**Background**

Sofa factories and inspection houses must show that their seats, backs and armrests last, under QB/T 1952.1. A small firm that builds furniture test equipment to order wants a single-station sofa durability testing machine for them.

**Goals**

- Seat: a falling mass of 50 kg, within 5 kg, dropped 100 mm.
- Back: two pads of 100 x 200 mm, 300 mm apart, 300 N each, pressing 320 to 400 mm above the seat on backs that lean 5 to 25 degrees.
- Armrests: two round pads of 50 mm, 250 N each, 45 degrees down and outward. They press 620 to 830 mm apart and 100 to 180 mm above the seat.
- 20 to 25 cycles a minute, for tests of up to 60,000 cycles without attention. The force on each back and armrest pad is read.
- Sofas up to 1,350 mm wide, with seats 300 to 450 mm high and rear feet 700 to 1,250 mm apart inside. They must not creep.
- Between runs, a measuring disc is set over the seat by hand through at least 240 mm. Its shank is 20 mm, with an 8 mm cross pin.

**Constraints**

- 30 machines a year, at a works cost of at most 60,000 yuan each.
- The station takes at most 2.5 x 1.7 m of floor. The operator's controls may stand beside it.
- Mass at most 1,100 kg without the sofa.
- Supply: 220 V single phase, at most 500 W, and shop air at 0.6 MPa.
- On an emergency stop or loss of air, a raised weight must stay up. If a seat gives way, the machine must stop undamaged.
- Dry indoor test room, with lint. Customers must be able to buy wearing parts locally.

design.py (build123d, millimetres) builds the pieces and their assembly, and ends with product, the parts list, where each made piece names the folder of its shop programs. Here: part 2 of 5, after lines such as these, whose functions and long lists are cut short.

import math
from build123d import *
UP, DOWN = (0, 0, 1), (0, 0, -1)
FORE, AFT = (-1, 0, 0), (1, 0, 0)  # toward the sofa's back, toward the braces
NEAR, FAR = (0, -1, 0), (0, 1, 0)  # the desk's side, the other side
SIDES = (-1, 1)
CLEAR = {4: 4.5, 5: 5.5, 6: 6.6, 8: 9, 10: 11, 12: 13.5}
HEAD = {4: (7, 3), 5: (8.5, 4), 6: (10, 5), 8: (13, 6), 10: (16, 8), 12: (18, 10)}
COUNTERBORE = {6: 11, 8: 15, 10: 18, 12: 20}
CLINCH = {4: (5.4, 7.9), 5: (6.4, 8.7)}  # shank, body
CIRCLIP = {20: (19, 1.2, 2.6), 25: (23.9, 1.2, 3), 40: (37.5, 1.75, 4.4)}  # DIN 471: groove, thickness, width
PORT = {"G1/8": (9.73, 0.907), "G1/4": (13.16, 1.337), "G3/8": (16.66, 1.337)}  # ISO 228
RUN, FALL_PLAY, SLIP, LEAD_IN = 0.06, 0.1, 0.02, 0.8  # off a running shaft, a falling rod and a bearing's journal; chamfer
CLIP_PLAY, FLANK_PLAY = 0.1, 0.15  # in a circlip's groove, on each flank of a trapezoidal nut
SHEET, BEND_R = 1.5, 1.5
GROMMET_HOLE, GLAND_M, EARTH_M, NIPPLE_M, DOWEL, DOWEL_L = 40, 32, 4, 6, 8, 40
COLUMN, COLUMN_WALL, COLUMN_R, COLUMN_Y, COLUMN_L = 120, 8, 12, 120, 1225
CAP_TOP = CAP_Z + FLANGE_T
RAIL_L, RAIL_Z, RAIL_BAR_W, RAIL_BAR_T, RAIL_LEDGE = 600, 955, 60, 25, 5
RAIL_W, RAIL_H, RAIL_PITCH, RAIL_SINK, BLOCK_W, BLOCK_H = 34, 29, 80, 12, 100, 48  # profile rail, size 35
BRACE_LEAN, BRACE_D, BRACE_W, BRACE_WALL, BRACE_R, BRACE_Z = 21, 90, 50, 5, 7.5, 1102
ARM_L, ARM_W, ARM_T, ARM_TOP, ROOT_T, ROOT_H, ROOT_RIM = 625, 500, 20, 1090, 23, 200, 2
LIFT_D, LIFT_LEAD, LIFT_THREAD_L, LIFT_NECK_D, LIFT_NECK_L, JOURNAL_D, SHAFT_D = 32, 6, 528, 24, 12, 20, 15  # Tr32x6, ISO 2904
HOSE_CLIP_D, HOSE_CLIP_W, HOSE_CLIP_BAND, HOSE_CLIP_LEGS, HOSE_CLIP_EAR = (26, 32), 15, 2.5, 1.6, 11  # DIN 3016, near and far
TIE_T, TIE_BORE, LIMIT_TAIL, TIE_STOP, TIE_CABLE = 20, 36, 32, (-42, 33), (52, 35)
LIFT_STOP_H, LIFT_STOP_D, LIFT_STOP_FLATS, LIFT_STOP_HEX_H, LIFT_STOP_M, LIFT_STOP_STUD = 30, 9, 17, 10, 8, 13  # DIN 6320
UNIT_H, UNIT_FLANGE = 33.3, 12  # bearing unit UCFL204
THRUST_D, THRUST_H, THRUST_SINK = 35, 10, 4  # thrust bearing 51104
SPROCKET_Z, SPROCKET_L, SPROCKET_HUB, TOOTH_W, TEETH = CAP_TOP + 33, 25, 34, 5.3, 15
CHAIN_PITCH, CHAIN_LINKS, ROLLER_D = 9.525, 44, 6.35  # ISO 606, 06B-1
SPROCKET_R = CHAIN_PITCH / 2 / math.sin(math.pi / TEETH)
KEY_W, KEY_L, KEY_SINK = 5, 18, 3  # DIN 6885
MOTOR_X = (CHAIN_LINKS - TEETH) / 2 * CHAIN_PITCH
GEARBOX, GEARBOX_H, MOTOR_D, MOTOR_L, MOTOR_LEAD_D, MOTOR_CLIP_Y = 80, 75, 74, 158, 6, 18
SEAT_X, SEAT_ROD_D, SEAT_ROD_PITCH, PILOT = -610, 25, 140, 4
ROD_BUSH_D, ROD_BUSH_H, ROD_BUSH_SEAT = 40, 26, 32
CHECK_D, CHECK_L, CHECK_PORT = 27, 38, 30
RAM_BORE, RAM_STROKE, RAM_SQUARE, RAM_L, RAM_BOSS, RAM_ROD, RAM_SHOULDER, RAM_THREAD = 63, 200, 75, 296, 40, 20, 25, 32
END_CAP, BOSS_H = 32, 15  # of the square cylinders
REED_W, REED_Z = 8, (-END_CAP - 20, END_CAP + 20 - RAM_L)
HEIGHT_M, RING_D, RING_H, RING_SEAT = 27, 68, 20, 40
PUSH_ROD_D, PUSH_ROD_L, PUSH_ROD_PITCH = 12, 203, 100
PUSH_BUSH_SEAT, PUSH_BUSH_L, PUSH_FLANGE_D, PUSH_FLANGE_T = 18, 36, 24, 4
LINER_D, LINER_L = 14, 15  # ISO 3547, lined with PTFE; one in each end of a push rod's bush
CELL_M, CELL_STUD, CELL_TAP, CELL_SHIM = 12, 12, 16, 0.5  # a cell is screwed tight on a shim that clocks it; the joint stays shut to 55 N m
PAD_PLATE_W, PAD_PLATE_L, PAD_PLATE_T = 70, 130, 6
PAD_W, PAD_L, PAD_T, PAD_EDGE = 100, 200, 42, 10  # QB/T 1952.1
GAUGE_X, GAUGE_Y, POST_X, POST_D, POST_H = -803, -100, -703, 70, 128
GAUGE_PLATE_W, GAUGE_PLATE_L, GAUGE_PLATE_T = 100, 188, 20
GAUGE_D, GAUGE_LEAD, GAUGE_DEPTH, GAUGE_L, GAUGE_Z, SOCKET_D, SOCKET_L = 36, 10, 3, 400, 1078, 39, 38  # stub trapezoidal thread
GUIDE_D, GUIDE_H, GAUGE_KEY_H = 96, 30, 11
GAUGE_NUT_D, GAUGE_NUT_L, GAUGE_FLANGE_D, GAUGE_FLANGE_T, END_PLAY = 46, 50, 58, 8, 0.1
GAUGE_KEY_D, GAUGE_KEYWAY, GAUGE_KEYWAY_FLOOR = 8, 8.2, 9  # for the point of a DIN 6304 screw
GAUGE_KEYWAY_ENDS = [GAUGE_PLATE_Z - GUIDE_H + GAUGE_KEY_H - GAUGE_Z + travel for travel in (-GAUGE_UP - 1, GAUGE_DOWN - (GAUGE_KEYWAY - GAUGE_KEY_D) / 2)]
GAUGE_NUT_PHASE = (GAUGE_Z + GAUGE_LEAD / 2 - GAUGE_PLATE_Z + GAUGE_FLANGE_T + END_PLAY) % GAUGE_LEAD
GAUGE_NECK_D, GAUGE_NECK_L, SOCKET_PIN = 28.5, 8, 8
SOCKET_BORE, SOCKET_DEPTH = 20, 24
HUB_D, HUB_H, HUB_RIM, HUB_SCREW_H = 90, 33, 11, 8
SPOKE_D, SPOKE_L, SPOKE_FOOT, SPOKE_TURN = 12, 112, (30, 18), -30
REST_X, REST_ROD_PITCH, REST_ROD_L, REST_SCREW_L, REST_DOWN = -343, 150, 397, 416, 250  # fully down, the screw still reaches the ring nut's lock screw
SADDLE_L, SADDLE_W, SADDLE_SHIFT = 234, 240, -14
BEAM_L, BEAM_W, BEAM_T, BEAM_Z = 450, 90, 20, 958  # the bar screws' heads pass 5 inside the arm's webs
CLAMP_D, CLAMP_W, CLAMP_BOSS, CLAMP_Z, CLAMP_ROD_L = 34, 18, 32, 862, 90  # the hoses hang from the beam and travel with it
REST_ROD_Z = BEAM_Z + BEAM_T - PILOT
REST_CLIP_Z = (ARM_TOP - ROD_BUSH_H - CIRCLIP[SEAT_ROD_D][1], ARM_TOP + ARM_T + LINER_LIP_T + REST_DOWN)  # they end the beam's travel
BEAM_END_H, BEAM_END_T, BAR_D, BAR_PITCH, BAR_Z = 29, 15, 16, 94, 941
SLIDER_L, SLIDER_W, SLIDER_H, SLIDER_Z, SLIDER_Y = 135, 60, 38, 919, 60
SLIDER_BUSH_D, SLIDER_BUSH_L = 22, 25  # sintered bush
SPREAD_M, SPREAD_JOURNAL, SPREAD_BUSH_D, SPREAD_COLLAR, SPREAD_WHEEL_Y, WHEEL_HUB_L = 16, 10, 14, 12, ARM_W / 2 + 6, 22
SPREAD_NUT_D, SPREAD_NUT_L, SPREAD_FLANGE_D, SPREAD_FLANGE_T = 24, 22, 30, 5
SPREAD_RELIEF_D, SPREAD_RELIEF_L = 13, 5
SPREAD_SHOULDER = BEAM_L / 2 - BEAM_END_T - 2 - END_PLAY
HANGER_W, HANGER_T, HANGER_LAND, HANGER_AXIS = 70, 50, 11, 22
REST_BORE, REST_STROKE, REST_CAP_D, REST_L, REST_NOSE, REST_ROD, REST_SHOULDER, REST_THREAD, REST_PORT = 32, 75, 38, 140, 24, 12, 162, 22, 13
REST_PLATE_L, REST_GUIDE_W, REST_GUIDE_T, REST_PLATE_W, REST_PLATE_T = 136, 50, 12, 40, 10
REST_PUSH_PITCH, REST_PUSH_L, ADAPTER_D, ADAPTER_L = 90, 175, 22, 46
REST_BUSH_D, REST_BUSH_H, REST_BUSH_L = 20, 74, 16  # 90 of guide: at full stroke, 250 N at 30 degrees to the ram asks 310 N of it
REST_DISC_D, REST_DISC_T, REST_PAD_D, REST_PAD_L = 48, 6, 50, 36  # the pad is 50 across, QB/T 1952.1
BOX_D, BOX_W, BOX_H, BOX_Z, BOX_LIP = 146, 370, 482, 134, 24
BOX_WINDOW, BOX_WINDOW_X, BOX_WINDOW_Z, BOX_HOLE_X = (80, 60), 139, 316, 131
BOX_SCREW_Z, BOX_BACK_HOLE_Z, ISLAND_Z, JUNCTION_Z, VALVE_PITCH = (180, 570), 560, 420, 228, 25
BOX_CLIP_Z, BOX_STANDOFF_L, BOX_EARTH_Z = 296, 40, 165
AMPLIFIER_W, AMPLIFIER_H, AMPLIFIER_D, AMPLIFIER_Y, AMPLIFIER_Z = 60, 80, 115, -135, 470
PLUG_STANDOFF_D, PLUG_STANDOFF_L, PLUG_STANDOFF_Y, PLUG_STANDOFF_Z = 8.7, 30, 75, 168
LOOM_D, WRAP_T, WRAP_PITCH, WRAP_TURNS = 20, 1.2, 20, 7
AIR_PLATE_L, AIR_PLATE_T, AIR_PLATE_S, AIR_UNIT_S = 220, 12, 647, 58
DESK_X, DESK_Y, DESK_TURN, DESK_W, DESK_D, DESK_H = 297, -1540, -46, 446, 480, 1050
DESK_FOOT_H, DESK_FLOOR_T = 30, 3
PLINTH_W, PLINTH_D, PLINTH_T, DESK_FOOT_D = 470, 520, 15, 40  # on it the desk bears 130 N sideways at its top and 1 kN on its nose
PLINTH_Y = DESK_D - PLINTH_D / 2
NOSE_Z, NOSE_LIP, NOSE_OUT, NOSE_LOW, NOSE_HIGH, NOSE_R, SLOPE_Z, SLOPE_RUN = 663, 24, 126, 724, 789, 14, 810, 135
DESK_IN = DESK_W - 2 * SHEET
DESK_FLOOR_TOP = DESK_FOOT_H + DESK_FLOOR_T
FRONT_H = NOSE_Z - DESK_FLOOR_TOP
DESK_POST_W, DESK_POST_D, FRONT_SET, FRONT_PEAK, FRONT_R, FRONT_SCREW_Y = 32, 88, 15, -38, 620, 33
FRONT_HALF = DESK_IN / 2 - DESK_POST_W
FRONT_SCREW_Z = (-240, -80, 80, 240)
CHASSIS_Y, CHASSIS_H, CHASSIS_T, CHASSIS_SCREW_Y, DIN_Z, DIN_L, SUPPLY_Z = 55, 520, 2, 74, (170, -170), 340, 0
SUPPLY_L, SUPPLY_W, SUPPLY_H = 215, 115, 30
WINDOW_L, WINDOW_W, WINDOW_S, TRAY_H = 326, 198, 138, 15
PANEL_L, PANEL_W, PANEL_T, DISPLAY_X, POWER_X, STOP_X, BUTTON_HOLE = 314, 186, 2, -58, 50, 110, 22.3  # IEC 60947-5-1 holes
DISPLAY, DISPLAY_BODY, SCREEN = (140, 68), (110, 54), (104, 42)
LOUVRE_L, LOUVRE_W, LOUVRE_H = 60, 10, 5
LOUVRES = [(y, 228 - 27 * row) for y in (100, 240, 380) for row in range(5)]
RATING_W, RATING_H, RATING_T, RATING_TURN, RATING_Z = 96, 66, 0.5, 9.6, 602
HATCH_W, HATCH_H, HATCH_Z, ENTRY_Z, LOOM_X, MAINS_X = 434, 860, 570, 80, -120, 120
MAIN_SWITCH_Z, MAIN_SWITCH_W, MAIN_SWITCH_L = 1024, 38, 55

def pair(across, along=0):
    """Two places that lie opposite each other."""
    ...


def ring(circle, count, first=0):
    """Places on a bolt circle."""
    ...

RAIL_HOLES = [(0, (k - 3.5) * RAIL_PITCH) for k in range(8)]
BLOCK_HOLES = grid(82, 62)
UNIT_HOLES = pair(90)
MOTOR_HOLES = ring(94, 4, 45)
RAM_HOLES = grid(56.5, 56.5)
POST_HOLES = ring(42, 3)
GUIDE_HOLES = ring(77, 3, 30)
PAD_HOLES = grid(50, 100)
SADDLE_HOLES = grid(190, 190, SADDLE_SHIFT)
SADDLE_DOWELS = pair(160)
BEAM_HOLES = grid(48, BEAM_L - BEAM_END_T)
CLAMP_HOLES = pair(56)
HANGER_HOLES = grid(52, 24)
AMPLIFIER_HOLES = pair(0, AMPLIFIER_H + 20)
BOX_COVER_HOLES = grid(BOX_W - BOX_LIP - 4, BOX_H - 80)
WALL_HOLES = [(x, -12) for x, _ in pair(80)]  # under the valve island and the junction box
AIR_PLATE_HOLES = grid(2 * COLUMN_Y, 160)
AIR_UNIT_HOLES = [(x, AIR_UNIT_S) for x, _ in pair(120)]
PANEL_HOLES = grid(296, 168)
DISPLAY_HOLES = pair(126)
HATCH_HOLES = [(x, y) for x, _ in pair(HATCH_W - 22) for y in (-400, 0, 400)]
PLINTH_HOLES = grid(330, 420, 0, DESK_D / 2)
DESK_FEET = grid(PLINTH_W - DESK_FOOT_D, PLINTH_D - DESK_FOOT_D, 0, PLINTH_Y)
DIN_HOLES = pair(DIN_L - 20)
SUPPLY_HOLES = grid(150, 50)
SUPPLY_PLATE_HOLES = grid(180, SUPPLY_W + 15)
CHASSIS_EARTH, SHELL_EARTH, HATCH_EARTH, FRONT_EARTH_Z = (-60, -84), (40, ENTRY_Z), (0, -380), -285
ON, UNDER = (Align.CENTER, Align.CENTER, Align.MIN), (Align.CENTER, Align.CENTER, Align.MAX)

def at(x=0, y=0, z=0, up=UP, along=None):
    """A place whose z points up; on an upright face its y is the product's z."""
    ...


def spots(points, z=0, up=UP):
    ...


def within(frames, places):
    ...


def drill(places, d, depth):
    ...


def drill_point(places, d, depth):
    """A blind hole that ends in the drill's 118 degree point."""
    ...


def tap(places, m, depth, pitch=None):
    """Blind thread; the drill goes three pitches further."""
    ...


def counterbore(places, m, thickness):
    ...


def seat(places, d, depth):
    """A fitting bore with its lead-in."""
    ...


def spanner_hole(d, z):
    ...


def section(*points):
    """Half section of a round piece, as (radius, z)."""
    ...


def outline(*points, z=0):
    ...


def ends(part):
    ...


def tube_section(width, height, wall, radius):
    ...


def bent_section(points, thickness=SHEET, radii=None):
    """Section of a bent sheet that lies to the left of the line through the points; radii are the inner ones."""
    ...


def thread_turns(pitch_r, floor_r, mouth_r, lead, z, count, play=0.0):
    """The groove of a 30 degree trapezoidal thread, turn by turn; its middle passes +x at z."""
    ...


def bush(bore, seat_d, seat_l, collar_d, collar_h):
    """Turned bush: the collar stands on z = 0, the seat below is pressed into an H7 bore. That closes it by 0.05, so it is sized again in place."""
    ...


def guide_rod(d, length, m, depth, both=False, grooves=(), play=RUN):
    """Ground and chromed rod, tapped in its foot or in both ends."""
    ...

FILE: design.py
def make_pad_plate():
    with BuildPart() as part:
        with BuildSketch():
            RectangleRounded(PAD_PLATE_W, PAD_PLATE_L, 4)
        extrude(amount=PAD_PLATE_T)
        drill([at(z=PAD_PLATE_T)], CLEAR[CELL_M], PAD_PLATE_T)
        drill(spots(PAD_HOLES, PAD_PLATE_T), CLEAR[4], PAD_PLATE_T)
    return part.part


def make_back_pad():
    with BuildPart() as part:
        with BuildSketch():
            RectangleRounded(PAD_W, PAD_L, PAD_EDGE + 0.5)
        extrude(amount=PAD_T)
        fillet(part.edges().group_by(Axis.Z)[-1], PAD_EDGE)
        drill(spots(PAD_HOLES, 0, DOWN), 3, 28)
        drill_point([at(up=DOWN)], COUNTERBORE[CELL_M], CELL_M + 1)  # over the head of the cell's screw
    return part.part


# Measuring screw


def make_gauge_post():
    with BuildPart() as part:
        Cylinder(POST_D / 2, POST_H, align=ON)
        chamfer(ends(part), LEAD_IN)
        tap(spots(POST_HOLES, POST_H) + spots(POST_HOLES, 0, DOWN), 10, 19)
    return part.part


def make_gauge_plate():  # the origin lies on the screw
    with BuildPart() as part:
        with Locations((-GAUGE_PLATE_W / 2, 0, 0)):
            Box(GAUGE_PLATE_L, GAUGE_PLATE_W, GAUGE_PLATE_T, align=(Align.MIN, Align.CENTER, Align.MIN))
        seat([at(z=GAUGE_PLATE_T)], GAUGE_NUT_D, GAUGE_PLATE_T)
        drill(spots(GUIDE_HOLES, GAUGE_PLATE_T), 6, GAUGE_PLATE_T)
        counterbore(within([at(POST_X - GAUGE_X)], spots(POST_HOLES, GAUGE_PLATE_T)), 10, GAUGE_PLATE_T)
    return part.part


def make_gauge_guide():
    with BuildPart() as part:
        Cylinder(GUIDE_D / 2, GUIDE_H, align=ON)
        drill([at(z=GUIDE_H)], GAUGE_D + 0.1, GUIDE_H)
        drill([at(z=GUIDE_H)], GAUGE_FLANGE_D + 2, GAUGE_FLANGE_T + 2 * END_PLAY)  # shuts the nut's flange in
        chamfer(ends(part), LEAD_IN)
        counterbore(spots(GUIDE_HOLES, 0, DOWN), 6, GUIDE_H)
        drill([at(0, GUIDE_D / 2, GAUGE_KEY_H, FAR)], 12, GUIDE_D / 2)
    return part.part


def make_gauge_nut():  # z = 0 is the flange's underside
    r = GAUGE_D / 2
    with BuildPart() as part:
        Cylinder(GAUGE_FLANGE_D / 2, GAUGE_FLANGE_T, align=ON)
        Cylinder((GAUGE_NUT_D - RUN) / 2, GAUGE_NUT_L, align=ON)
        chamfer(ends(part), LEAD_IN)
        drill([at(z=GAUGE_NUT_L)], GAUGE_D - 2 * GAUGE_DEPTH, GAUGE_NUT_L)
        add(thread_turns(r - GAUGE_DEPTH / 2, r + 0.5, r - GAUGE_DEPTH - 0.5, GAUGE_LEAD, GAUGE_NUT_PHASE - 2 * GAUGE_LEAD,
                         GAUGE_NUT_L // GAUGE_LEAD + 3, FLANK_PLAY), mode=Mode.SUBTRACT)
    return part.part


def make_gauge_hub():
    with BuildPart() as part:
        Cylinder(HUB_D / 2, HUB_H, align=ON)
        fillet(part.edges().sort_by(Axis.Z)[-1], HUB_H - HUB_RIM)
        drill([at(up=DOWN)], GAUGE_D + 2, HUB_H)
        seat([at(up=DOWN)], GAUGE_NUT_D, GAUGE_NUT_L - GAUGE_FLANGE_T - GAUGE_PLATE_T - 2 * END_PLAY)
        drill_point(within(spoke_places(), [at(z=HUB_H)]), SPOKE_D + 0.2, HUB_H)
        drill([hub_screw_place(HUB_D / 2)], 8, HUB_D / 2)
    return part.part


def spoke_places():
    r, z = SPOKE_FOOT
    return [Rot(0, 0, SPOKE_TURN + turn) * Pos(r, 0, z) * Rot(0, 45, 0) for turn in range(0, 360, 90)]


def hub_screw_place(r):
    return Rot(0, 0, SPOKE_TURN + 225) * at(r, 0, HUB_SCREW_H, AFT)


def make_gauge_spoke():
    with BuildPart() as part:
        Cylinder(SPOKE_D / 2, SPOKE_L, align=ON)
        chamfer(ends(part), LEAD_IN)
    return part.part


def socket_pin_place():
    return Rot(0, 0, -35) * at(0, -SOCKET_D / 2, 14, NEAR)


def make_gauge_screw():  # between tests its socket takes the measuring probe, an accessory, on a cross pin
    r, neck, socket = GAUGE_D / 2, GAUGE_NECK_D / 2, SOCKET_D / 2
    with BuildPart() as part:
        revolve(section((0, 0), (socket, 0), (socket, SOCKET_L), (neck, SOCKET_L), (neck, SOCKET_L + GAUGE_NECK_L), (r, SOCKET_L + GAUGE_NECK_L),
                        (r, GAUGE_L), (0, GAUGE_L)), Axis.Z)
        chamfer(ends(part), LEAD_IN)
        drill([at(up=DOWN)], SOCKET_BORE, SOCKET_DEPTH)
        drill([socket_pin_place()], SOCKET_PIN, SOCKET_D)
        first = SOCKET_L // GAUGE_LEAD + 1
        turns = thread_turns(r - GAUGE_DEPTH / 2, r - GAUGE_DEPTH - 0.5, r + 0.5, GAUGE_LEAD, first * GAUGE_LEAD, GAUGE_L // GAUGE_LEAD - first + 1)
        add([turn.moved(Location((0, 0, GAUGE_LEAD / 5), (0, 0, 72))) for turn in turns], mode=Mode.SUBTRACT)  # it runs out in the relief
        with BuildSketch(Plane(at(0, GAUGE_KEYWAY_FLOOR, sum(GAUGE_KEYWAY_ENDS) / 2, FAR))):
            SlotCenterToCenter(GAUGE_KEYWAY_ENDS[1] - GAUGE_KEYWAY_ENDS[0], GAUGE_KEYWAY, rotation=90)
        extrude(amount=r, mode=Mode.SUBTRACT)
    return part.part


# Armrest loader


def make_saddle():  # the origin lies on the height screw
    with BuildPart() as part:
        with Locations((SADDLE_SHIFT, 0, 0)):
            Box(SADDLE_L, SADDLE_W, ARM_T, align=ON)
        seat([at(z=ARM_T)], RING_SEAT, ARM_T)
        seat(spots(pair(0, REST_ROD_PITCH), ARM_T), ROD_BUSH_SEAT, ARM_T)
        counterbore(spots(SADDLE_HOLES, ARM_T), 10, ARM_T)
        drill(spots(SADDLE_DOWELS, ARM_T), DOWEL, ARM_T)
    return part.part


def make_rest_rod():
    return guide_rod(SEAT_ROD_D, REST_ROD_L, 8, 21, grooves=[z - REST_ROD_Z for z in REST_CLIP_Z])


def make_beam():
    with BuildPart() as part:
        Box(BEAM_W, BEAM_L, BEAM_T, align=ON)
        drill([at(z=BEAM_T)], HEIGHT_M, BEAM_T)  # over six turns, for a load of 0.3 kN
        seat(spots(pair(0, REST_ROD_PITCH), BEAM_T), SEAT_ROD_D, PILOT)
        counterbore(spots(pair(0, REST_ROD_PITCH), 0, DOWN), 8, BEAM_T)
        drill(spots(BEAM_HOLES, BEAM_T), CLEAR[6], BEAM_T)
        drill(spots(CLAMP_HOLES, BEAM_T), 8, BEAM_T)
    return part.part


def make_beam_end():  # the origin lies on the spread screw
    with BuildPart() as part:
        with Locations((0, BEAM_Z - BAR_Z, 0)):
            Box(SLIDER_L, BEAM_END_H, BEAM_END_T, align=(Align.CENTER, Align.MAX, Align.MIN))
        seat([at(up=DOWN)], SPREAD_BUSH_D, BEAM_END_T)
        drill(spots(pair(BAR_PITCH), BEAM_END_T), CLEAR[8], BEAM_END_T)
        tap([at(x, BEAM_Z - BAR_Z, BEAM_END_T / 2, FAR) for x, _ in BEAM_HOLES[::2]], 6, 12)
    return part.part


def make_slide_bar():
    return guide_rod(BAR_D, BEAM_L - 2 * BEAM_END_T, 8, 18, both=True)


def make_spread_screw():  # M16, left hand toward -z and right hand toward +z
    r, collar, relief, journal = SPREAD_M / 2, SPREAD_COLLAR / 2, SPREAD_RELIEF_D / 2, (SPREAD_JOURNAL - RUN) / 2
    half = [(r, collar), (relief, collar), (relief, collar + SPREAD_RELIEF_L), (r, collar + SPREAD_RELIEF_L),
            (r, SPREAD_SHOULDER - 1.5), (relief, SPREAD_SHOULDER), (journal, SPREAD_SHOULDER)]
    top = SPREAD_WHEEL_Y + WHEEL_HUB_L
    with BuildPart() as part:
        revolve(section((0, -BEAM_L / 2), (journal, -BEAM_L / 2), *[(x, -z) for x, z in half[::-1]], *half, (journal, top), (0, top)), Axis.Z)
        chamfer(ends(part), LEAD_IN)
    return part.part


def make_slider():  # +y is outward
    axis = BAR_Z - SLIDER_Z
    with BuildPart() as part:
        Box(SLIDER_L, SLIDER_W, SLIDER_H, align=ON)
        seat([at(0, -SLIDER_W / 2, axis, NEAR)], SPREAD_NUT_D, SLIDER_W)
        seat([at(x, -SLIDER_W / 2, axis, NEAR) for x, _ in pair(BAR_PITCH)], SLIDER_BUSH_D, SLIDER_W)
        counterbore(within([at(0, (SLIDER_W - HANGER_T) / 2)], spots(HANGER_HOLES, SLIDER_H)), 6, SLIDER_H)
        drill(spots(pair(BAR_PITCH), 0, DOWN), 8, axis)
    return part.part


def make_right_spread_nut():
    return bush(SPREAD_M, SPREAD_NUT_D, SPREAD_NUT_L, SPREAD_FLANGE_D, SPREAD_FLANGE_T)


def make_left_spread_nut():  # its smaller flange tells it from the right-hand one
    return bush(SPREAD_M, SPREAD_NUT_D, SPREAD_NUT_L, SPREAD_FLANGE_D - 1, SPREAD_FLANGE_T)


def rest_axis():
    """The armrest cylinder's place on its hanger: 45 degrees down and outward."""
    return at(0, HANGER_T / 2 - HANGER_AXIS, -HANGER_LAND - HANGER_AXIS, (0, 1, -1))


def tail_lock_place(r):
    return at(r, 0, -7, AFT)


def nose_lock_place(r):
    return at(0, r, REST_GUIDE_T / 2, FAR)


def make_hanger():
    with BuildPart() as part:
        Box(HANGER_W, HANGER_T, HANGER_LAND + HANGER_T + 1, align=UNDER)
        split(bisect_by=Plane(rest_axis()), keep=Keep.BOTTOM)
        tap([rest_axis()], REST_NOSE, 15, 2)
        tap(spots(HANGER_HOLES), 6, 11)
        drill([rest_axis() * tail_lock_place(HANGER_W / 2)], 6, HANGER_W / 2)
    return part.part


def make_rest_guide_plate():
    with BuildPart() as part:
        Box(REST_PLATE_L + 4, REST_GUIDE_W, REST_GUIDE_T, align=ON)
        drill([at(z=REST_GUIDE_T)], REST_NOSE, REST_GUIDE_T)  # the cylinder's nose, M24x2
        drill([nose_lock_place(REST_GUIDE_W / 2)], 6, REST_GUIDE_W / 2)
        seat(spots(pair(REST_PUSH_PITCH), REST_GUIDE_T), PUSH_BUSH_SEAT, REST_GUIDE_T)
    return part.part


def make_rest_bush():
    return bush(LINER_D, PUSH_BUSH_SEAT, REST_BUSH_L, REST_BUSH_D, REST_BUSH_H)


def make_rest_push_rod():
    return guide_rod(PUSH_ROD_D, REST_PUSH_L, 6, 17)


def make_rest_push_plate():
    with BuildPart() as part:
        Box(REST_PLATE_L - 8, REST_PLATE_W, REST_PLATE_T, align=ON)
        drill([at(z=REST_PLATE_T)], 10, REST_PLATE_T)  # the piston rod's M10x1.25
        drill(spots(pair(REST_PUSH_PITCH), REST_PLATE_T), CLEAR[6], REST_PLATE_T)
    return part.part


def make_cell_adapter():  # locks the push plate and carries the cell
    with BuildPart() as part:
        Cylinder(ADAPTER_D / 2, ADAPTER_L, align=ON)
        chamfer(ends(part), LEAD_IN)
        tap([at(up=DOWN)], 10, 14, 1.25)
        tap([at(z=ADAPTER_L)], CELL_M, CELL_TAP)
        spanner_hole(ADAPTER_D, ADAPTER_L / 2 - 2)
    return part.part


def make_rest_disc():
    with BuildPart() as part:
        Cylinder(REST_DISC_D / 2, REST_DISC_T, align=ON)
        drill([at(z=REST_DISC_T)], CELL_M, REST_DISC_T)
    return part.part


def make_rest_pad():
    with BuildPart() as part:
        Cylinder(REST_PAD_D / 2, REST_PAD_L, align=ON)
        fillet(part.edges().sort_by(Axis.Z)[-1], PAD_EDGE)
        tap([at(up=DOWN)], CELL_M, 21)
    return part.part


# Valve box


def box_wall(z):
    """The inside of the box's back wall, at a height above the floor, in the box's own coordinates."""
    return at(SHEET, 0, z - BOX_Z, AFT)


def make_valve_box():
    w = BOX_W / 2
    with BuildPart() as part:
        extrude(bent_section([(BOX_D, w - BOX_LIP), (BOX_D, w), (0, w), (0, -w), (BOX_D, -w), (BOX_D, BOX_LIP - w)]), BOX_H, UP)
        with BuildSketch(Plane(at(BOX_WINDOW_X - COLUMN / 2, 0, BOX_WINDOW_Z - BOX_Z, NEAR))):
            RectangleRounded(*BOX_WINDOW, 4)
        extrude(amount=w, both=True, mode=Mode.SUBTRACT)
        drill(within([box_wall(z) for z in (*BOX_SCREW_Z, BOX_CLIP_Z)], spots(pair(2 * COLUMN_Y))), CLEAR[6] + 0.4, SHEET)
        drill(within([box_wall(ISLAND_Z), box_wall(JUNCTION_Z)], spots(WALL_HOLES)), CLINCH[5][0], SHEET)
        drill([box_wall(BOX_BACK_HOLE_Z)], GROMMET_HOLE, SHEET)
        drill([box_wall(PLUG_STANDOFF_Z) * at(PLUG_STANDOFF_Y)], PLUG_STANDOFF_D, SHEET)
        drill([box_wall(BOX_EARTH_Z), *within([box_wall(AMPLIFIER_Z) * at(AMPLIFIER_Y)], spots(AMPLIFIER_HOLES))], EARTH_M, SHEET)
        drill(within([at(BOX_D, 0, BOX_H / 2, AFT)], spots(BOX_COVER_HOLES)), CLINCH[5][0], SHEET)
    return part.part


def make_box_end():  # the hoses enter through the upper one, the exhaust leaves through the lower
    with BuildPart() as part:
        with BuildSketch():
            RectangleRounded(BOX_D, BOX_W, BEND_R + SHEET, align=(Align.MIN, Align.CENTER))
        extrude(amount=SHEET)
        drill([at(BOX_HOLE_X - COLUMN / 2, 0, SHEET)], GROMMET_HOLE, SHEET)
    return part.part


def make_box_cover():
    with BuildPart() as part:
        with BuildSketch():
            RectangleRounded(BOX_W - 2, BOX_H, 3)
        extrude(amount=SHEET)
        drill(spots(BOX_COVER_HOLES, SHEET), CLEAR[5] + 0.5, SHEET)
    return part.part


def make_air_plate():
    with BuildPart() as part:
        with BuildSketch():
            Rectangle(2 * COLUMN_Y + BRACE_W, AIR_PLATE_L)
            with Locations((0, AIR_UNIT_S)):
                SlotOverall(84, 30, mode=Mode.SUBTRACT)  # for the hoses
        extrude(amount=AIR_PLATE_T)
        drill(spots(AIR_PLATE_HOLES, AIR_PLATE_T), CLEAR[5], AIR_PLATE_T)
        drill(spots(AIR_UNIT_HOLES, AIR_PLATE_T), CLEAR[6], AIR_PLATE_T)
    return part.part


# Desk


def desk_line():
    """The skin from under the nose to the back, as (y, z)."""
    return [(0, NOSE_Z), (-NOSE_LIP, NOSE_Z), (-NOSE_OUT, NOSE_LOW), (-NOSE_OUT, NOSE_HIGH), (0, SLOPE_Z), (SLOPE_RUN, DESK_H), (DESK_D, DESK_H)]


def desk_slope():
    """The middle of the panel's window, in the desk's coordinates."""
    return at(0, 0, SLOPE_Z, (0, SLOPE_Z - DESK_H, SLOPE_RUN)) * Pos(0, WINDOW_S, 0)


def louvre(z):
    """The hood of a louvre that stands on the plane z, open toward -y."""
    a, b, h = LOUVRE_L / 2, LOUVRE_W / 2, LOUVRE_H
    mouth = [(-a, -b, z), (a, -b, z), (a - h, -b, z + h), (h - a, -b, z + h)]
    back = [(-a, b, z), (a, b, z)]
    faces = [mouth, [mouth[0], mouth[1], back[1], back[0]], [mouth[3], mouth[2], back[1], back[0]], [mouth[1], mouth[2], back[1]], [mouth[0], mouth[3], back[0]]]
    return Solid(Shell([Face(Wire.make_polygon(face)) for face in faces]))


def make_desk_right_side():
    with BuildPart() as part:
        with BuildSketch() as flat:
            Polygon((0, DESK_FOOT_H), (DESK_D, DESK_FOOT_H), *desk_line()[::-1], align=None)
            fillet(flat.vertices().group_by(Axis.X)[0], NOSE_R + SHEET)
        extrude(amount=SHEET)
        with Locations(*LOUVRES):
            add(louvre(SHEET))
            add(louvre(0), mode=Mode.SUBTRACT)
    return part.part


def make_desk_left_side():
    with BuildPart() as part:
        mirror(make_desk_right_side(), Plane.YZ)
    return part.part


def make_desk_skin():
    line = desk_line()[:0:-1] + [(FRONT_SET + 5, NOSE_Z)]
    with BuildPart() as part:
        extrude(Plane.YZ * bent_section(line, radii=[BEND_R, BEND_R, NOSE_R, NOSE_R, BEND_R]), DESK_IN / 2, both=True)
        with Locations(desk_slope()):
            Box(WINDOW_L, WINDOW_W, 4 * SHEET, mode=Mode.SUBTRACT)
    return part.part


def make_panel_tray():  # z = 0 is its underside
    with BuildPart() as part:
        for plane, span, run in ((Plane.XZ, WINDOW_L, WINDOW_W), (Plane.YZ, WINDOW_W, WINDOW_L)):
            a = span / 2 + SHEET
            extrude(plane * bent_section([(-a, TRAY_H), (-a, 0), (a, 0), (a, TRAY_H)]), run / 2 - BEND_R - 0.8, both=True)
        with BuildSketch():
            RectangleRounded(PANEL_L - 40, PANEL_W - 70, 5)
        extrude(amount=SHEET, mode=Mode.SUBTRACT)
        drill(spots(PANEL_HOLES, SHEET), CLINCH[4][0], SHEET)
    return part.part


def make_control_panel():
    with BuildPart() as part:
        with BuildSketch():
            RectangleRounded(PANEL_L, PANEL_W, 2)
            with Locations((DISPLAY_X, 0)):
                Rectangle(DISPLAY_BODY[0] + 1, DISPLAY_BODY[1] + 1, mode=Mode.SUBTRACT)
        extrude(amount=PANEL_T)
        drill(spots(PANEL_HOLES, PANEL_T) + within([at(DISPLAY_X)], spots(DISPLAY_HOLES, PANEL_T)), CLEAR[4], PANEL_T)
        drill(spots([(POWER_X, 0), (STOP_X, 0)], PANEL_T), BUTTON_HOLE, PANEL_T)
    return part.part


def make_desk_post():  # x = 0 is its inner face
    with BuildPart() as part:
        extrude(bent_section([(0, DESK_POST_D), (0, 0), (DESK_POST_W, 0)]), FRONT_H / 2, both=True)
        drill([at(0, y, z, FORE) for y in (FRONT_SCREW_Y, CHASSIS_SCREW_Y) for z in FRONT_SCREW_Z], CLINCH[5][0], SHEET)
    return part.part


def front_centre():
    """Where the axis of the green front's curve lies behind the posts."""
    return FRONT_PEAK + (FRONT_R + SHEET) * math.hypot(FRONT_HALF, FRONT_SET - FRONT_PEAK) / FRONT_HALF


def front_earth():
    return at(SHEET - FRONT_HALF, FRONT_SCREW_Y, FRONT_EARTH_Z, AFT, DOWN)


def make_desk_front():
    a, back = FRONT_HALF, FRONT_SCREW_Y + 12
    with BuildPart() as part:
        extrude(bent_section([(-a, back), (-a, FRONT_SET), (0, FRONT_PEAK), (a, FRONT_SET), (a, back)], radii=[BEND_R, FRONT_R, BEND_R]), FRONT_H / 2 - 1, both=True)
        for side, way in zip(SIDES, (FORE, AFT)):
            drill([at(side * a, FRONT_SCREW_Y, z, way) for z in FRONT_SCREW_Z], CLEAR[5] + 0.5, SHEET)
        drill([front_earth()], EARTH_M, SHEET)
    return part.part


def make_rating_plate():  # rolled to the front's curve; left blank
    r = FRONT_R + SHEET
    angle = math.degrees(RATING_W / r)
    with BuildPart() as part:
        strip = section((r, -RATING_H / 2), (r + RATING_T, -RATING_H / 2), (r + RATING_T, RATING_H / 2), (r, RATING_H / 2))
        revolve(Pos(-r, 0, 0) * Rot(0, 0, -angle / 2) * strip, Axis((-r, 0, 0), UP), angle)
    return part.part


def make_desk_floor():
    a = DESK_IN / 2
    with BuildPart() as part:
        with BuildSketch():
            with BuildLine():
                Polyline((FRONT_HALF, 0), (a, 0), (a, DESK_D), (-a, DESK_D), (-a, 0), (-FRONT_HALF, 0))
                ThreePointArc((-FRONT_HALF, 0), (0, -FRONT_SET - 1), (FRONT_HALF, 0))
            make_face()
        extrude(amount=DESK_FLOOR_T)
        drill(spots(PLINTH_HOLES, DESK_FLOOR_T), CLEAR[8], DESK_FLOOR_T)
    return part.part


def make_desk_plinth():
    with BuildPart() as part:
        with BuildSketch():
            with Locations((0, PLINTH_Y)):
                RectangleRounded(PLINTH_W, PLINTH_D, DESK_FOOT_D / 2)
        extrude(amount=PLINTH_T)
        drill(spots(PLINTH_HOLES + DESK_FEET, PLINTH_T), 8, PLINTH_T)
    return part.part

def make_desk_back():  # y is the height above the floor
    with BuildPart() as part:
        with BuildSketch():
            with Locations((0, DESK_FLOOR_TOP)):
                Rectangle(DESK_IN, DESK_H - SHEET - DESK_FLOOR_TOP, align=(Align.CENTER, Align.MIN))
            with Locations((0, HATCH_Z)):
                RectangleRounded(HATCH_W - 48, HATCH_H - 24, 8, mode=Mode.SUBTRACT)
        extrude(amount=SHEET)
        drill(within([at(0, HATCH_Z)], spots(HATCH_HOLES, SHEET)), CLINCH[5][0], SHEET)
        drill([at(-LOOM_X, ENTRY_Z, SHEET)], GLAND_M + 0.3, SHEET)  # gland M32
        drill(spots([SHELL_EARTH], SHEET), EARTH_M, SHEET)
        drill([at(-MAINS_X, ENTRY_Z, SHEET)], 20.5, SHEET)  # inlet M20
        drill([at(-MAINS_X, MAIN_SWITCH_Z, SHEET)], BUTTON_HOLE, SHEET)
    return part.part


def make_desk_hatch():
    with BuildPart() as part:
        with BuildSketch():
            RectangleRounded(HATCH_W, HATCH_H, 6)
        extrude(amount=SHEET)
        drill(spots(HATCH_HOLES, SHEET), CLEAR[5] + 0.5, SHEET)
        drill(spots([HATCH_EARTH], SHEET), EARTH_M, SHEET)
    return part.part


def chassis_face(z=0):
    return at(0, CHASSIS_Y + CHASSIS_T, z, FAR)


def make_chassis():  # carries the electrics
    a = FRONT_HALF
    with BuildPart() as part:
        extrude(bent_section([(-a, DESK_POST_D), (-a, CHASSIS_Y), (a, CHASSIS_Y), (a, DESK_POST_D)], CHASSIS_T, [2, 2]), CHASSIS_H / 2, both=True)
        for side, way in zip(SIDES, (FORE, AFT)):
            drill([at(side * a, CHASSIS_SCREW_Y, z, way) for z in FRONT_SCREW_Z], CLEAR[5] + 0.5, CHASSIS_T)
        drill(within([chassis_face(z) for z in DIN_Z], spots(DIN_HOLES)), CLINCH[4][0], CHASSIS_T)
        drill(within([chassis_face(SUPPLY_Z)], spots(SUPPLY_PLATE_HOLES)), CLINCH[4][0], CHASSIS_T)
        drill(within([chassis_face(SUPPLY_Z)], spots(SUPPLY_HOLES)), 10, CHASSIS_T)  # round the heads of the supply's screws
        drill(within([chassis_face()], spots([CHASSIS_EARTH])), EARTH_M, CHASSIS_T)
    return part.part


def make_supply_plate():  # lets the power supply come out through the hatch
    with BuildPart() as part:
        with BuildSketch():
            RectangleRounded(SUPPLY_L, SUPPLY_W + 30, 4)
        extrude(amount=CHASSIS_T)
        drill(spots(SUPPLY_HOLES + SUPPLY_PLATE_HOLES, CHASSIS_T), CLEAR[4], CHASSIS_T)
    return part.part


# Standard parts


def hexagon(flats, z, height, mode=Mode.ADD):
    extrude(outline(*ring(flats / math.cos(math.radians(30)), 6), z=z), height, UP, mode=mode)


def block(x, y, z, mode=Mode.ADD):
    """A box between the limits given for each axis."""
    with Locations((x[0], y[0], z[0])):
        Box(x[1] - x[0], y[1] - y[0], z[1] - z[0], align=Align.MIN, mode=mode)


def boss(places, d, height):
    with Locations(*places):
        Cylinder(d / 2, height, align=ON)


def make_cap_screw(m, length):  # ISO 4762
    head, key = HEAD[m]
    with BuildPart() as part:
        Cylinder(head / 2, m, align=ON)
        Cylinder(m / 2, length, align=UNDER)
        chamfer(ends(part), 0.5)
        hexagon(key, 0.45 * m, m, Mode.SUBTRACT)
    return part.part


def make_button_screw(m, length):  # ISO 7380
    with BuildPart() as part:
        Cylinder(0.95 * m, 0.55 * m, align=ON)
        fillet(part.edges().sort_by(Axis.Z)[-1], 0.48 * m)
        Cylinder(m / 2, length, align=UNDER)
        hexagon(0.62 * m, 0.2 * m, m, Mode.SUBTRACT)
    return part.part


def make_hexagon_bolt(m, length, flats, head):  # ISO 4017
    with BuildPart() as part:
        hexagon(flats, 0, head)
        Cylinder(m / 2, length, align=UNDER)
    return part.part


WING_SCREW_D = 6  # thread's major diameter
WING_SCREW_PITCH = 1  # thread pitch, coarse
WING_SCREW_L = 12  # length under the boss
WING_SCREW_E = 33  # across the wings
WING_SCREW_H = 17  # height of the wings over the seat
WING_SCREW_M = 8  # height of the boss
WING_SCREW_D2 = 13  # boss diameter at the seat
WING_SCREW_D3 = 11  # boss diameter at the top
WING_SCREW_G = 3.3  # wing thickness at the middle plane


def make_wing_screw():  # DIN 316
    lobe = 0.165 * WING_SCREW_E
    with BuildPart() as screw:
        with Locations((0, 0, WING_SCREW_M / 2)):
            Cone(WING_SCREW_D2 / 2, WING_SCREW_D3 / 2, WING_SCREW_M)
        for side in (-1, 1):
            with BuildSketch(Plane.XZ):
                with Locations((side * (WING_SCREW_E / 2 - lobe), WING_SCREW_H - lobe)):
                    Circle(lobe)
                with Locations((side * WING_SCREW_D3 / 4, 0.55 * WING_SCREW_M)):
                    Rectangle(WING_SCREW_D3 / 4, 0.7 * WING_SCREW_M)
                make_hull()
            extrude(amount=WING_SCREW_G / 2, both=True, taper=8)  # cast, so thinner away from the middle plane
        with Locations((0, 0, -WING_SCREW_L / 2)):
            Cylinder(WING_SCREW_D / 2, WING_SCREW_L)
        chamfer(screw.edges().group_by(Axis.Z)[0], 0.6 * WING_SCREW_PITCH)
    return screw.part


GREASE_NIPPLE_D = NIPPLE_M  # thread, major diameter
GREASE_NIPPLE_DEEP = 5.5  # length of the thread
GREASE_NIPPLE_AF = 7  # hexagon, across flats
GREASE_NIPPLE_BODY = 3  # height of the hexagon
GREASE_NIPPLE_ANGLE = 0  # the head's lean from the thread's axis
GREASE_NIPPLE_Z = 3  # height at which the head's axis leaves the thread's
GREASE_NIPPLE_OUT = 0  # along the head's axis to its foot
GREASE_NIPPLE_HEAD = 6.5  # diameter of the head's bead, which the coupler grips


def make_grease_nipple():  # DIN 71412 A
    lean = math.radians(GREASE_NIPPLE_ANGLE)
    along = (math.sin(lean), 0, math.cos(lean))
    with BuildPart() as nipple:
        Cylinder(GREASE_NIPPLE_D / 2, GREASE_NIPPLE_DEEP, align=(Align.CENTER, Align.CENTER, Align.MAX))
        chamfer(nipple.edges().group_by(Axis.Z)[0], 0.6)
        with BuildSketch():
            RegularPolygon(GREASE_NIPPLE_AF / 2, 6, major_radius=False, rotation=30)  # a flat faces +x
        extrude(amount=GREASE_NIPPLE_BODY)
        with BuildSketch(Plane(origin=(0, 0, GREASE_NIPPLE_Z), x_dir=(along[2], 0, -along[0]), z_dir=(0, -1, 0))):  # half the head
            f = GREASE_NIPPLE_OUT
            Polygon((0, 0), (3, 0), (3, f), (2.45, f + 1.4), (2.45, f + 2.8), (GREASE_NIPPLE_HEAD / 2, f + 3.8), (GREASE_NIPPLE_HEAD / 2, f + 4.9), (1.6, f + 7.5), (0, f + 7.5), align=None)
        revolve(axis=Axis((0, 0, GREASE_NIPPLE_Z), along))
        with Locations(Plane(origin=(0, 0, GREASE_NIPPLE_Z), x_dir=(along[2], 0, -along[0]), z_dir=along).offset(GREASE_NIPPLE_OUT + 7.5)):
            Cylinder(1, 1, mode=Mode.SUBTRACT)
            with Locations((0, 0, -0.9)):
                Sphere(0.9)  # the ball that closes it
        with Locations((0, 0, -GREASE_NIPPLE_DEEP)):
            Cylinder(1.25, GREASE_NIPPLE_DEEP + GREASE_NIPPLE_Z, align=(Align.CENTER, Align.CENTER, Align.MIN), mode=Mode.SUBTRACT)
    return nipple.part


def make_set_screw(m, length):  # ISO 4026
    with BuildPart() as part:
        Cylinder(m / 2, length, align=UNDER)
        chamfer(ends(part)[0], 0.6)
        hexagon(m / 2, -m / 2, m, Mode.SUBTRACT)
    return part.part


def make_stud(m, length):  # DIN 976
    with BuildPart() as part:
        Cylinder(m / 2, length, align=UNDER)
        chamfer(ends(part), 0.6)
    return part.part


def make_gauge_key():  # DIN 6304 M12x50; its point keys the measuring screw and, tightened, clamps it
    with BuildPart() as part:
        Cylinder(GAUGE_KEY_D / 2, 10, align=ON)
        boss([at(z=10)], 12, 40)
        boss([at(z=50)], 20, 18)
        boss([at(-50, 0, 59, AFT)], 10, 100)
    return part.part


def make_pad_screw():  # pan head 4.2 x 32
    with BuildPart() as part:
        revolve(section((0, -32), (0.4, -32), (2.1, -28.6), (2.1, 0), (4, 0), (4, 2), (2.6, 3.5), (0, 3.5)), Axis.Z)
        block((-2, 2), (-0.5, 0.5), (1.6, 4), Mode.SUBTRACT)
        block((-0.5, 0.5), (-2, 2), (1.6, 4), Mode.SUBTRACT)
    return part.part


def make_dowel(d, length):  # ISO 2338
    with BuildPart() as part:
        Cylinder(d / 2, length, align=ON)
        chamfer(ends(part), 0.4)
    return part.part


SPRING_PIN_D = DOWEL  # nominal diameter: that of the drilled hole
SPRING_PIN_L = DOWEL_L  # length
SPRING_PIN_WALL = 1.5  # wall thickness
SPRING_PIN_CHAMFER = 1.8  # length of the tapered ends
SPRING_PIN_SLOT = 0.96  # slot width, fitted


def make_spring_pin():  # ISO 8752, as it sits in its drilled hole
    with BuildPart() as pin:
        with Locations((0, 0, -SPRING_PIN_L / 2)):
            Cylinder(SPRING_PIN_D / 2, SPRING_PIN_L)
            chamfer(pin.edges().filter_by(GeomType.CIRCLE), SPRING_PIN_CHAMFER, 0.5 * SPRING_PIN_WALL)
            Cylinder(SPRING_PIN_D / 2 - SPRING_PIN_WALL, SPRING_PIN_L, mode=Mode.SUBTRACT)
        with Locations((0, -SPRING_PIN_D / 2, -SPRING_PIN_L / 2)):
            Box(SPRING_PIN_SLOT, SPRING_PIN_D, SPRING_PIN_L, mode=Mode.SUBTRACT)
    return pin.part


def make_nut(m, flats, height):
    with BuildPart() as part:
        hexagon(flats, 0, height)
        drill([at(z=height)], m, height)
    return part.part


def make_ring(bore, d, height, z=0):
    with BuildPart() as part:
        revolve(section((bore / 2, z), (d / 2, z), (d / 2, z + height), (bore / 2, z + height)), Axis.Z)
    return part.part


def make_flanged_ring(bore, shank_d, shank_l, flange_d, flange_h):
    with BuildPart() as part:
        Cylinder(flange_d / 2, flange_h, align=ON)
        Cylinder(shank_d / 2, shank_l, align=UNDER)
        drill([at(z=flange_h)], bore, flange_h + shank_l)
    return part.part


def liner_places(seat_l, collar_h):
    """Just under the chamfer in each end of a bush."""
    return [at(z=collar_h - 1 - LINER_L), at(z=LINER_L + 1 - seat_l, up=DOWN)]


def flanged_liner_places(seat_l, collar_h):
    """On the two end faces of a bush."""
    return [at(z=collar_h), at(z=-seat_l, up=DOWN)]


WRAPPED_BUSH_BORE = PUSH_ROD_D  # shaft diameter
WRAPPED_BUSH_OD = LINER_D  # housing bore
WRAPPED_BUSH_L = LINER_L  # length
WRAPPED_BUSH_WALL = 1.0  # wall thickness
WRAPPED_BUSH_CH = 0.6  # length of the 20 degree lead-in outside


def make_liner():  # ISO 3547, as it sits closed in its H7 bore
    lead = WRAPPED_BUSH_CH * math.tan(math.radians(20))
    with BuildPart() as bush:
        Cylinder(WRAPPED_BUSH_OD / 2, WRAPPED_BUSH_L, align=(Align.CENTER, Align.CENTER, Align.MIN))
        chamfer(bush.edges().filter_by(GeomType.CIRCLE), WRAPPED_BUSH_CH, lead, reference=bush.faces().filter_by(GeomType.CYLINDER)[0])
        Cylinder(WRAPPED_BUSH_BORE / 2, 3 * WRAPPED_BUSH_L, mode=Mode.SUBTRACT)
        chamfer(bush.edges().filter_by(GeomType.CIRCLE).filter_by(lambda e: abs(e.radius - WRAPPED_BUSH_BORE / 2) < 0.01), 0.2 * WRAPPED_BUSH_WALL)
        with Locations((0, -WRAPPED_BUSH_OD / 2, 0)):
            Box(0.1 + 0.008 * WRAPPED_BUSH_OD, WRAPPED_BUSH_OD, 3 * WRAPPED_BUSH_L, mode=Mode.SUBTRACT)  # the joint
    return bush.part


def make_clinch_nut(m):
    return make_flanged_ring(m, CLINCH[m][0], 0.9, CLINCH[m][1], 2)


def make_threaded_rod(length):  # DIN 976
    with BuildPart() as part:
        Cylinder(HEIGHT_M / 2, length, align=ON)
        chamfer(ends(part), 1.5)
    return part.part


def make_circlip(d):
    groove, thickness, width = CIRCLIP[d]
    with BuildPart() as part:
        with BuildSketch():
            with Locations((0, -0.2 * width)):
                Circle(groove / 2 + 0.8 * width)
            Rectangle(4 * width, groove / 2 + 1.4 * width, align=(Align.CENTER, Align.MIN))
            Rectangle(1.4 * width, d, align=(Align.CENTER, Align.MIN), mode=Mode.SUBTRACT)
            Circle(groove / 2, mode=Mode.SUBTRACT)
            with Locations(*[(side * 1.35 * width, groove / 2 + 0.7 * width) for side in SIDES]):
                Circle(1, mode=Mode.SUBTRACT)
        extrude(amount=thickness)
    return part.part


def make_key():
    with BuildPart() as part:
        with BuildSketch():
            SlotOverall(KEY_L, KEY_W, rotation=90)
        extrude(amount=KEY_W)
    return part.part


def make_stud_foot(d, height, m, stud):
    with BuildPart() as part:
        Cylinder(d / 2, height, align=ON)
        fillet(part.edges().sort_by(Axis.Z)[-1], 3)
        Cylinder(m / 2, stud, align=UNDER)
    return part.part


def make_levelling_foot():
    with BuildPart() as part:
        revolve(section((0, 0), (45, 0), (45, 8), (20, 16), (10, 16), (10, 72), (0, 72)), Axis.Z)
        hexagon(24, 16, 9)
    return part.part


def make_standoff(length):
    with BuildPart() as part:
        hexagon(10, 0, length)
        Cylinder(3, 9, align=UNDER)
        drill([at(z=length)], 6, 14)
    return part.part


def make_spread_wheel():  # on the far side
    with BuildPart() as part:
        revolve(section((5, 0), (13, 0), (13, 16), (33, 20), (33, 25), (13, WHEEL_HUB_L), (5, WHEEL_HUB_L)), Axis.Z)
        with Locations((0, 0, 23)):
            Torus(34, 6)
        drill([at(13, 0, 7, AFT)], 5, 10)
    return part.part


def make_spread_collar():  # DIN 705 A; the sliders' inner stop
    with BuildPart() as part:
        Cylinder(14, SPREAD_COLLAR)
        Cylinder(SPREAD_M / 2, SPREAD_COLLAR, mode=Mode.SUBTRACT)
        drill([at(14, 0, 0, AFT)], 6, 10)
    return part.part


def make_window_trim():
    width, height = BOX_WINDOW
    with BuildPart() as part:
        extrude(tube_section(width, height, 2, 4), SHEET, DOWN)
        for z in (0, -SHEET - 1.5):
            extrude(Pos(0, 0, z) * tube_section(width + 4, height + 4, 4, 6), 1.5, UP)
    return part.part


def make_cable_tie(d):  # drawn tight round its bundle
    with BuildPart() as part:
        Cylinder(d / 2 + 1.2, 4.8)
        block((-4, 4), (d / 2, d / 2 + 6), (-4, 4))
        Cylinder(d / 2, 8, mode=Mode.SUBTRACT)
    return part.part


def hose_clip_axis(d):
    return at(d / 2 + HOSE_CLIP_EAR, 0, d / 2 + HOSE_CLIP_BAND, FAR)


def make_hose_clip(d):  # the origin lies under its screw
    with BuildPart() as part:
        block((-8, d / 2 + HOSE_CLIP_EAR), (-HOSE_CLIP_W / 2, HOSE_CLIP_W / 2), (0, HOSE_CLIP_LEGS))
        with Locations(hose_clip_axis(d)):
            Cylinder(d / 2 + HOSE_CLIP_BAND - 0.1, HOSE_CLIP_W + 3)
            Cylinder(d / 2, HOSE_CLIP_W + 3, mode=Mode.SUBTRACT)
        drill([at(z=HOSE_CLIP_LEGS)], 6.4, HOSE_CLIP_LEGS)
    return part.part


def make_hose_clamp():  # the hoses run along x, the boss points up
    r = CLAMP_D / 2 + HOSE_CLIP_BAND
    with BuildPart() as part:
        hexagon(13, 0, CLAMP_BOSS)
        block((-CLAMP_W / 2, CLAMP_W / 2), (-3, 3), (-r - 13, 0))
        boss([at(0, -7, -r - 7, FAR)], 9, 14)
        with Locations(at(up=AFT)):
            Cylinder(r, CLAMP_W)
            Cylinder(CLAMP_D / 2, CLAMP_W, mode=Mode.SUBTRACT)
        drill([at(z=CLAMP_BOSS)], 8, 12)
    return part.part


def make_loom_wrap():
    r = LOOM_D / 2
    with BuildPart() as part:
        add(make_ring(LOOM_D, LOOM_D + 2 * WRAP_T, WRAP_TURNS * WRAP_PITCH))
        add(thread_turns(r, r - 0.5, r + WRAP_T + 0.5, WRAP_PITCH, WRAP_PITCH / 2, WRAP_TURNS - 1, 1 - WRAP_PITCH / 4), mode=Mode.SUBTRACT)
    return part.part


def make_loom_gland():  # drawn tight on the loom
    with BuildPart() as part:
        revolve(section((0, -9), (GLAND_M / 2, -9), (GLAND_M / 2, 28), (13, 35), (0, 35)), Axis.Z)
        hexagon(36, 0, 8.4)
        hexagon(36, 13, 14)
        drill([at(z=35)], LOOM_D + 0.4, 44)
    return part.part


def make_grommet():
    r = GROMMET_HOLE / 2
    with BuildPart() as part:
        revolve(section((r - 4, 2.5), (r + 3, 2.5), (r + 3, 0), (r, 0), (r, -SHEET), (r + 3, -SHEET), (r + 3, -4), (r - 4, -4)), Axis.Z)
    return part.part


# Bought units of the lift


def rail_section(play):
    w, h = RAIL_W / 2 + play, RAIL_H + play
    half = [(w, 0), (w, 13), (w - 4.5, 17), (w - 4.5, 20), (w, 23), (w, h - 1.5), (w - 1.5, h)]
    return section(*half, *[(-x, z) for x, z in half[::-1]])


def make_rail():
    with BuildPart() as part:
        extrude(rail_section(0), RAIL_L / 2, both=True)
        drill(spots(RAIL_HOLES, RAIL_H), CLEAR[8], RAIL_H)
        drill(spots(RAIL_HOLES, RAIL_H), 14, RAIL_SINK)
    return part.part


def make_rail_block():
    with BuildPart() as part:
        block((-33, 33), (-69, 69), (7.5, BLOCK_H - 2))
        block((-34, 34), (-53, 53), (7.5, BLOCK_H))
        block((-BLOCK_W / 2, BLOCK_W / 2), (-53, 53), (BLOCK_H - 18, BLOCK_H))
        extrude(rail_section(0.15), RAIL_L / 2, both=True, mode=Mode.SUBTRACT)
        drill(spots(BLOCK_HOLES, BLOCK_H), 10, 18)
    return part.part


def make_bearing_housing():
    with BuildPart() as part:
        extrude(outline((49.7, -10.5), (49.7, 10.5), (12.3, 27.3), (-12.3, 27.3), (-49.7, 10.5), (-49.7, -10.5), (-12.3, -27.3), (12.3, -27.3)), UNIT_FLANGE, UP)
        boss(spots(UNIT_HOLES), 23.2, UNIT_FLANGE)
        boss([at()], 60, UNIT_FLANGE)
        boss([at()], 56, 25.5)
        drill([at(up=DOWN)], 28.3, UNIT_H)
        drill(spots(UNIT_HOLES, UNIT_FLANGE), 12, UNIT_FLANGE)
    return part.part


def grub_places():
    return [Rot(0, 0, turn) * at(JOURNAL_D / 2 + 5, 0, UNIT_H - 4.3, AFT) for turn in (0, 120)]


def make_bearing_ring():
    with BuildPart() as part:
        boss([at(z=UNIT_H, up=DOWN)], 28.2, 31)
        drill([at(z=UNIT_H)], JOURNAL_D, 31)
        drill(grub_places(), 6, 8)
    return part.part


def make_thrust_race():  # the shaft washer with its cage of balls
    with BuildPart() as part:
        r, out = JOURNAL_D / 2, THRUST_D / 2 - 0.1
        revolve(section((r, THRUST_H), (out, THRUST_H), (out, 6.6), (16.5, 6.6), (16.5, 3.4), (11, 3.4), (11, 6.6), (r, 6.6)), Axis.Z)
    return part.part


def chain_pins():
    """The chain's pins, from the lift screw's sprocket along the far run and round the motor's."""
    run, pins = MOTOR_X / CHAIN_PITCH, []
    for s in range(CHAIN_LINKS // 2):
        wrap = max(s - run, 0) * 360 / TEETH
        pins.append(Vector(min(s, run) * CHAIN_PITCH, 0) + Vector(0, SPROCKET_R).rotate(Axis.Z, -wrap))
    return pins + [Vector(MOTOR_X, 0) - pin for pin in pins]


def make_chain():
    pins = chain_pins()
    with BuildPart() as part:
        with BuildSketch(Plane.XY.offset(2.9), Plane.XY.offset(-5.3)):
            with Locations((MOTOR_X / 2, 0)):
                SlotCenterToCenter(MOTOR_X, 2 * SPROCKET_R + 8.2)
                SlotCenterToCenter(MOTOR_X, 2 * SPROCKET_R - 8.2, mode=Mode.SUBTRACT)
        extrude(amount=2.4)
        with Locations(*pins):
            Cylinder(ROLLER_D / 2, 5.8)
            Cylinder(1.64, 13.5)
    return part.part


def make_sprocket():  # a tooth gap points along +y, the keyway along +x
    r, gap = SPROCKET_R, ROLLER_D / 2 + 0.04
    with BuildPart() as part:
        with BuildSketch():
            Circle(r + 1.9)
            with PolarLocations(r, TEETH, 90):
                Circle(gap, mode=Mode.SUBTRACT)
                Polygon((-1, -3), (3, -4.6), (3, 4.6), (-1, 3), align=None, mode=Mode.SUBTRACT)
        extrude(amount=TOOTH_W)
        Cylinder(SPROCKET_HUB / 2, SPROCKET_L, align=ON)
        drill([at(z=SPROCKET_L)], SHAFT_D, SPROCKET_L)
        block((0, SHAFT_D / 2 + 2.3), (-KEY_W / 2, KEY_W / 2), (0, SPROCKET_L), Mode.SUBTRACT)
        drill([at(SPROCKET_HUB / 2, 0, 16, AFT)], 5, 8)
    return part.part


def make_gearbox():
    with BuildPart() as part:
        with BuildSketch():
            RectangleRounded(GEARBOX, GEARBOX, 4)
        extrude(amount=-GEARBOX_H)
        boss([at()], 34, 5)
        drill([at(z=5)], SHAFT_D + 0.1, 35)
        drill([at(z=-20)], 30, 10)
        drill(spots(MOTOR_HOLES), 6, 14)
    return part.part


def make_motor_can():
    r = MOTOR_D / 2
    with BuildPart() as part:
        revolve(section((0, 0), (r, 0), (r, 32 - MOTOR_L), (r - 1, 31 - MOTOR_L), (r, 30 - MOTOR_L), (r, 2 - MOTOR_L), (r - 2, -MOTOR_L), (0, -MOTOR_L)), Axis.Z)
    return part.part


def make_motor_shaft():
    top = SPROCKET_Z + TOOTH_W - CAP_TOP
    with BuildPart() as part:
        boss([at(z=-29.9)], SHAFT_D - SLIP, top + 29.9)
        boss([at(z=-29.9)], 29.8, 9.8)
        with BuildSketch(Plane(at(SHAFT_D / 2, 0, top - SPROCKET_L / 2, AFT))):
            SlotOverall(KEY_L, KEY_W, rotation=90)
        extrude(amount=-KEY_SINK, mode=Mode.SUBTRACT)
    return part.part


def make_lift_stop():  # DIN 6320; it stalls the drive if a limit switch is overrun
    with BuildPart() as part:
        Cylinder(LIFT_STOP_D / 2, LIFT_STOP_H, align=ON)
        Cylinder(LIFT_STOP_M / 2, LIFT_STOP_STUD, align=UNDER)
        chamfer(part.edges().sort_by(Axis.Z)[0], LEAD_IN)
        hexagon(LIFT_STOP_FLATS, 0, LIFT_STOP_HEX_H)
    return part.part


def make_limit_switch():  # inductive, M12x1; its face stands 2 short of the stop's
    with BuildPart() as part:
        boss([at(z=-LIMIT_TAIL)], 12, LIMIT_TAIL + LIFT_STOP_H - 2)
        hexagon(17, 0, 4)
    return part.part


# Bought pneumatics and sensors


def cylinder_ports(square, length):
    return [at(0, square / 2, z, FAR, AFT) for z in (-END_CAP / 2, END_CAP / 2 - length)]


def make_square_cylinder(bore, square, length, boss_d, rod, holes, m, port):
    """The front face lies on z = 0, the ports face +y."""
    with BuildPart() as part:
        with BuildSketch(Plane.XY, Plane.XY.offset(END_CAP - length)):
            RectangleRounded(square, square, 5)
        extrude(amount=-END_CAP)
        with BuildSketch():
            RectangleRounded(square - 3, square - 3, square / 4)
        extrude(amount=-length)
        boss([at()], boss_d - 0.1, BOSS_H)
        drill([at(z=-END_CAP)], bore, length - 2 * END_CAP)
        drill([at(z=BOSS_H)], rod + 0.1, BOSS_H + END_CAP)
        drill(spots(holes) + spots(holes, -length, DOWN), m, 16)
        drill(cylinder_ports(square, length), PORT[port][0], 10)
    return part.part


def make_seat_cylinder():  # with a reed switch at each end
    with BuildPart() as part:
        add(make_square_cylinder(RAM_BORE, RAM_SQUARE, RAM_L, RAM_BOSS, RAM_ROD, RAM_HOLES, 8, "G3/8"))
        for z in REED_Z:
            block((-REED_W / 2, REED_W / 2), (RAM_SQUARE / 2 - 2, RAM_SQUARE / 2 + 5), (z - 14, z + 14))
    return part.part


def make_piston_rod(bore, rod, piston, shoulder, m, thread):
    with BuildPart() as part:
        boss([at(z=piston[0])], bore - 0.2, piston[1] - piston[0])
        boss([at(z=piston[0])], rod, shoulder - piston[0])
        boss([at(z=shoulder)], m, thread)
    return part.part


def rest_ports():
    return [at(0, REST_CAP_D / 2 - 1, z, FAR, AFT) for z in (REST_L - REST_PORT, REST_PORT)]


def make_rest_cylinder():  # the rear shoulder lies on z = 0
    cap, barrel, nose = REST_CAP_D / 2, REST_BORE / 2 + 0.8, REST_NOSE / 2
    with BuildPart() as part:
        revolve(section((0, -12), (nose, -12), (nose, 0), (cap, 0), (cap, 22), (barrel, 22), (barrel, REST_L - 22), (cap, REST_L - 22),
                        (cap, REST_L), (nose, REST_L), (nose, REST_L + 14), (0, REST_L + 14)), Axis.Z)
        block((-cap, cap), (cap - 1, cap), (0, REST_L), Mode.SUBTRACT)
        drill([at(z=REST_L - 24)], REST_BORE, REST_L - 48)
        drill([at(z=REST_L + 14)], REST_ROD + 0.1, 40)
        drill(rest_ports(), PORT["G1/8"][0], 8)
    return part.part


def elbow_mouth():
    return at(22, 0, 16, AFT)


def make_elbow(port, tube):
    with BuildPart() as part:
        Cylinder(PORT[port][0] / 2, 7, align=UNDER)
        hexagon(round(PORT[port][0]) + 3, 0, 6)
        boss([at()], tube + 5, 23)
        boss([at(0, 0, 16, AFT)], tube + 4, 22)
    return part.part


def branch_mouth():
    return at(-20, 0, 16, FORE)


def make_seat_elbow():  # its branch feeds the check valve's pilot
    with BuildPart() as part:
        add(make_elbow("G3/8", 10))
        boss([branch_mouth() * at(up=DOWN)], 9, 16)
    return part.part


def check_port():
    return at(0, -CHECK_PORT, CHECK_L / 2 + 1, NEAR)


def pilot_mouth():
    return at(-20, 0, CHECK_L + 11, FORE)
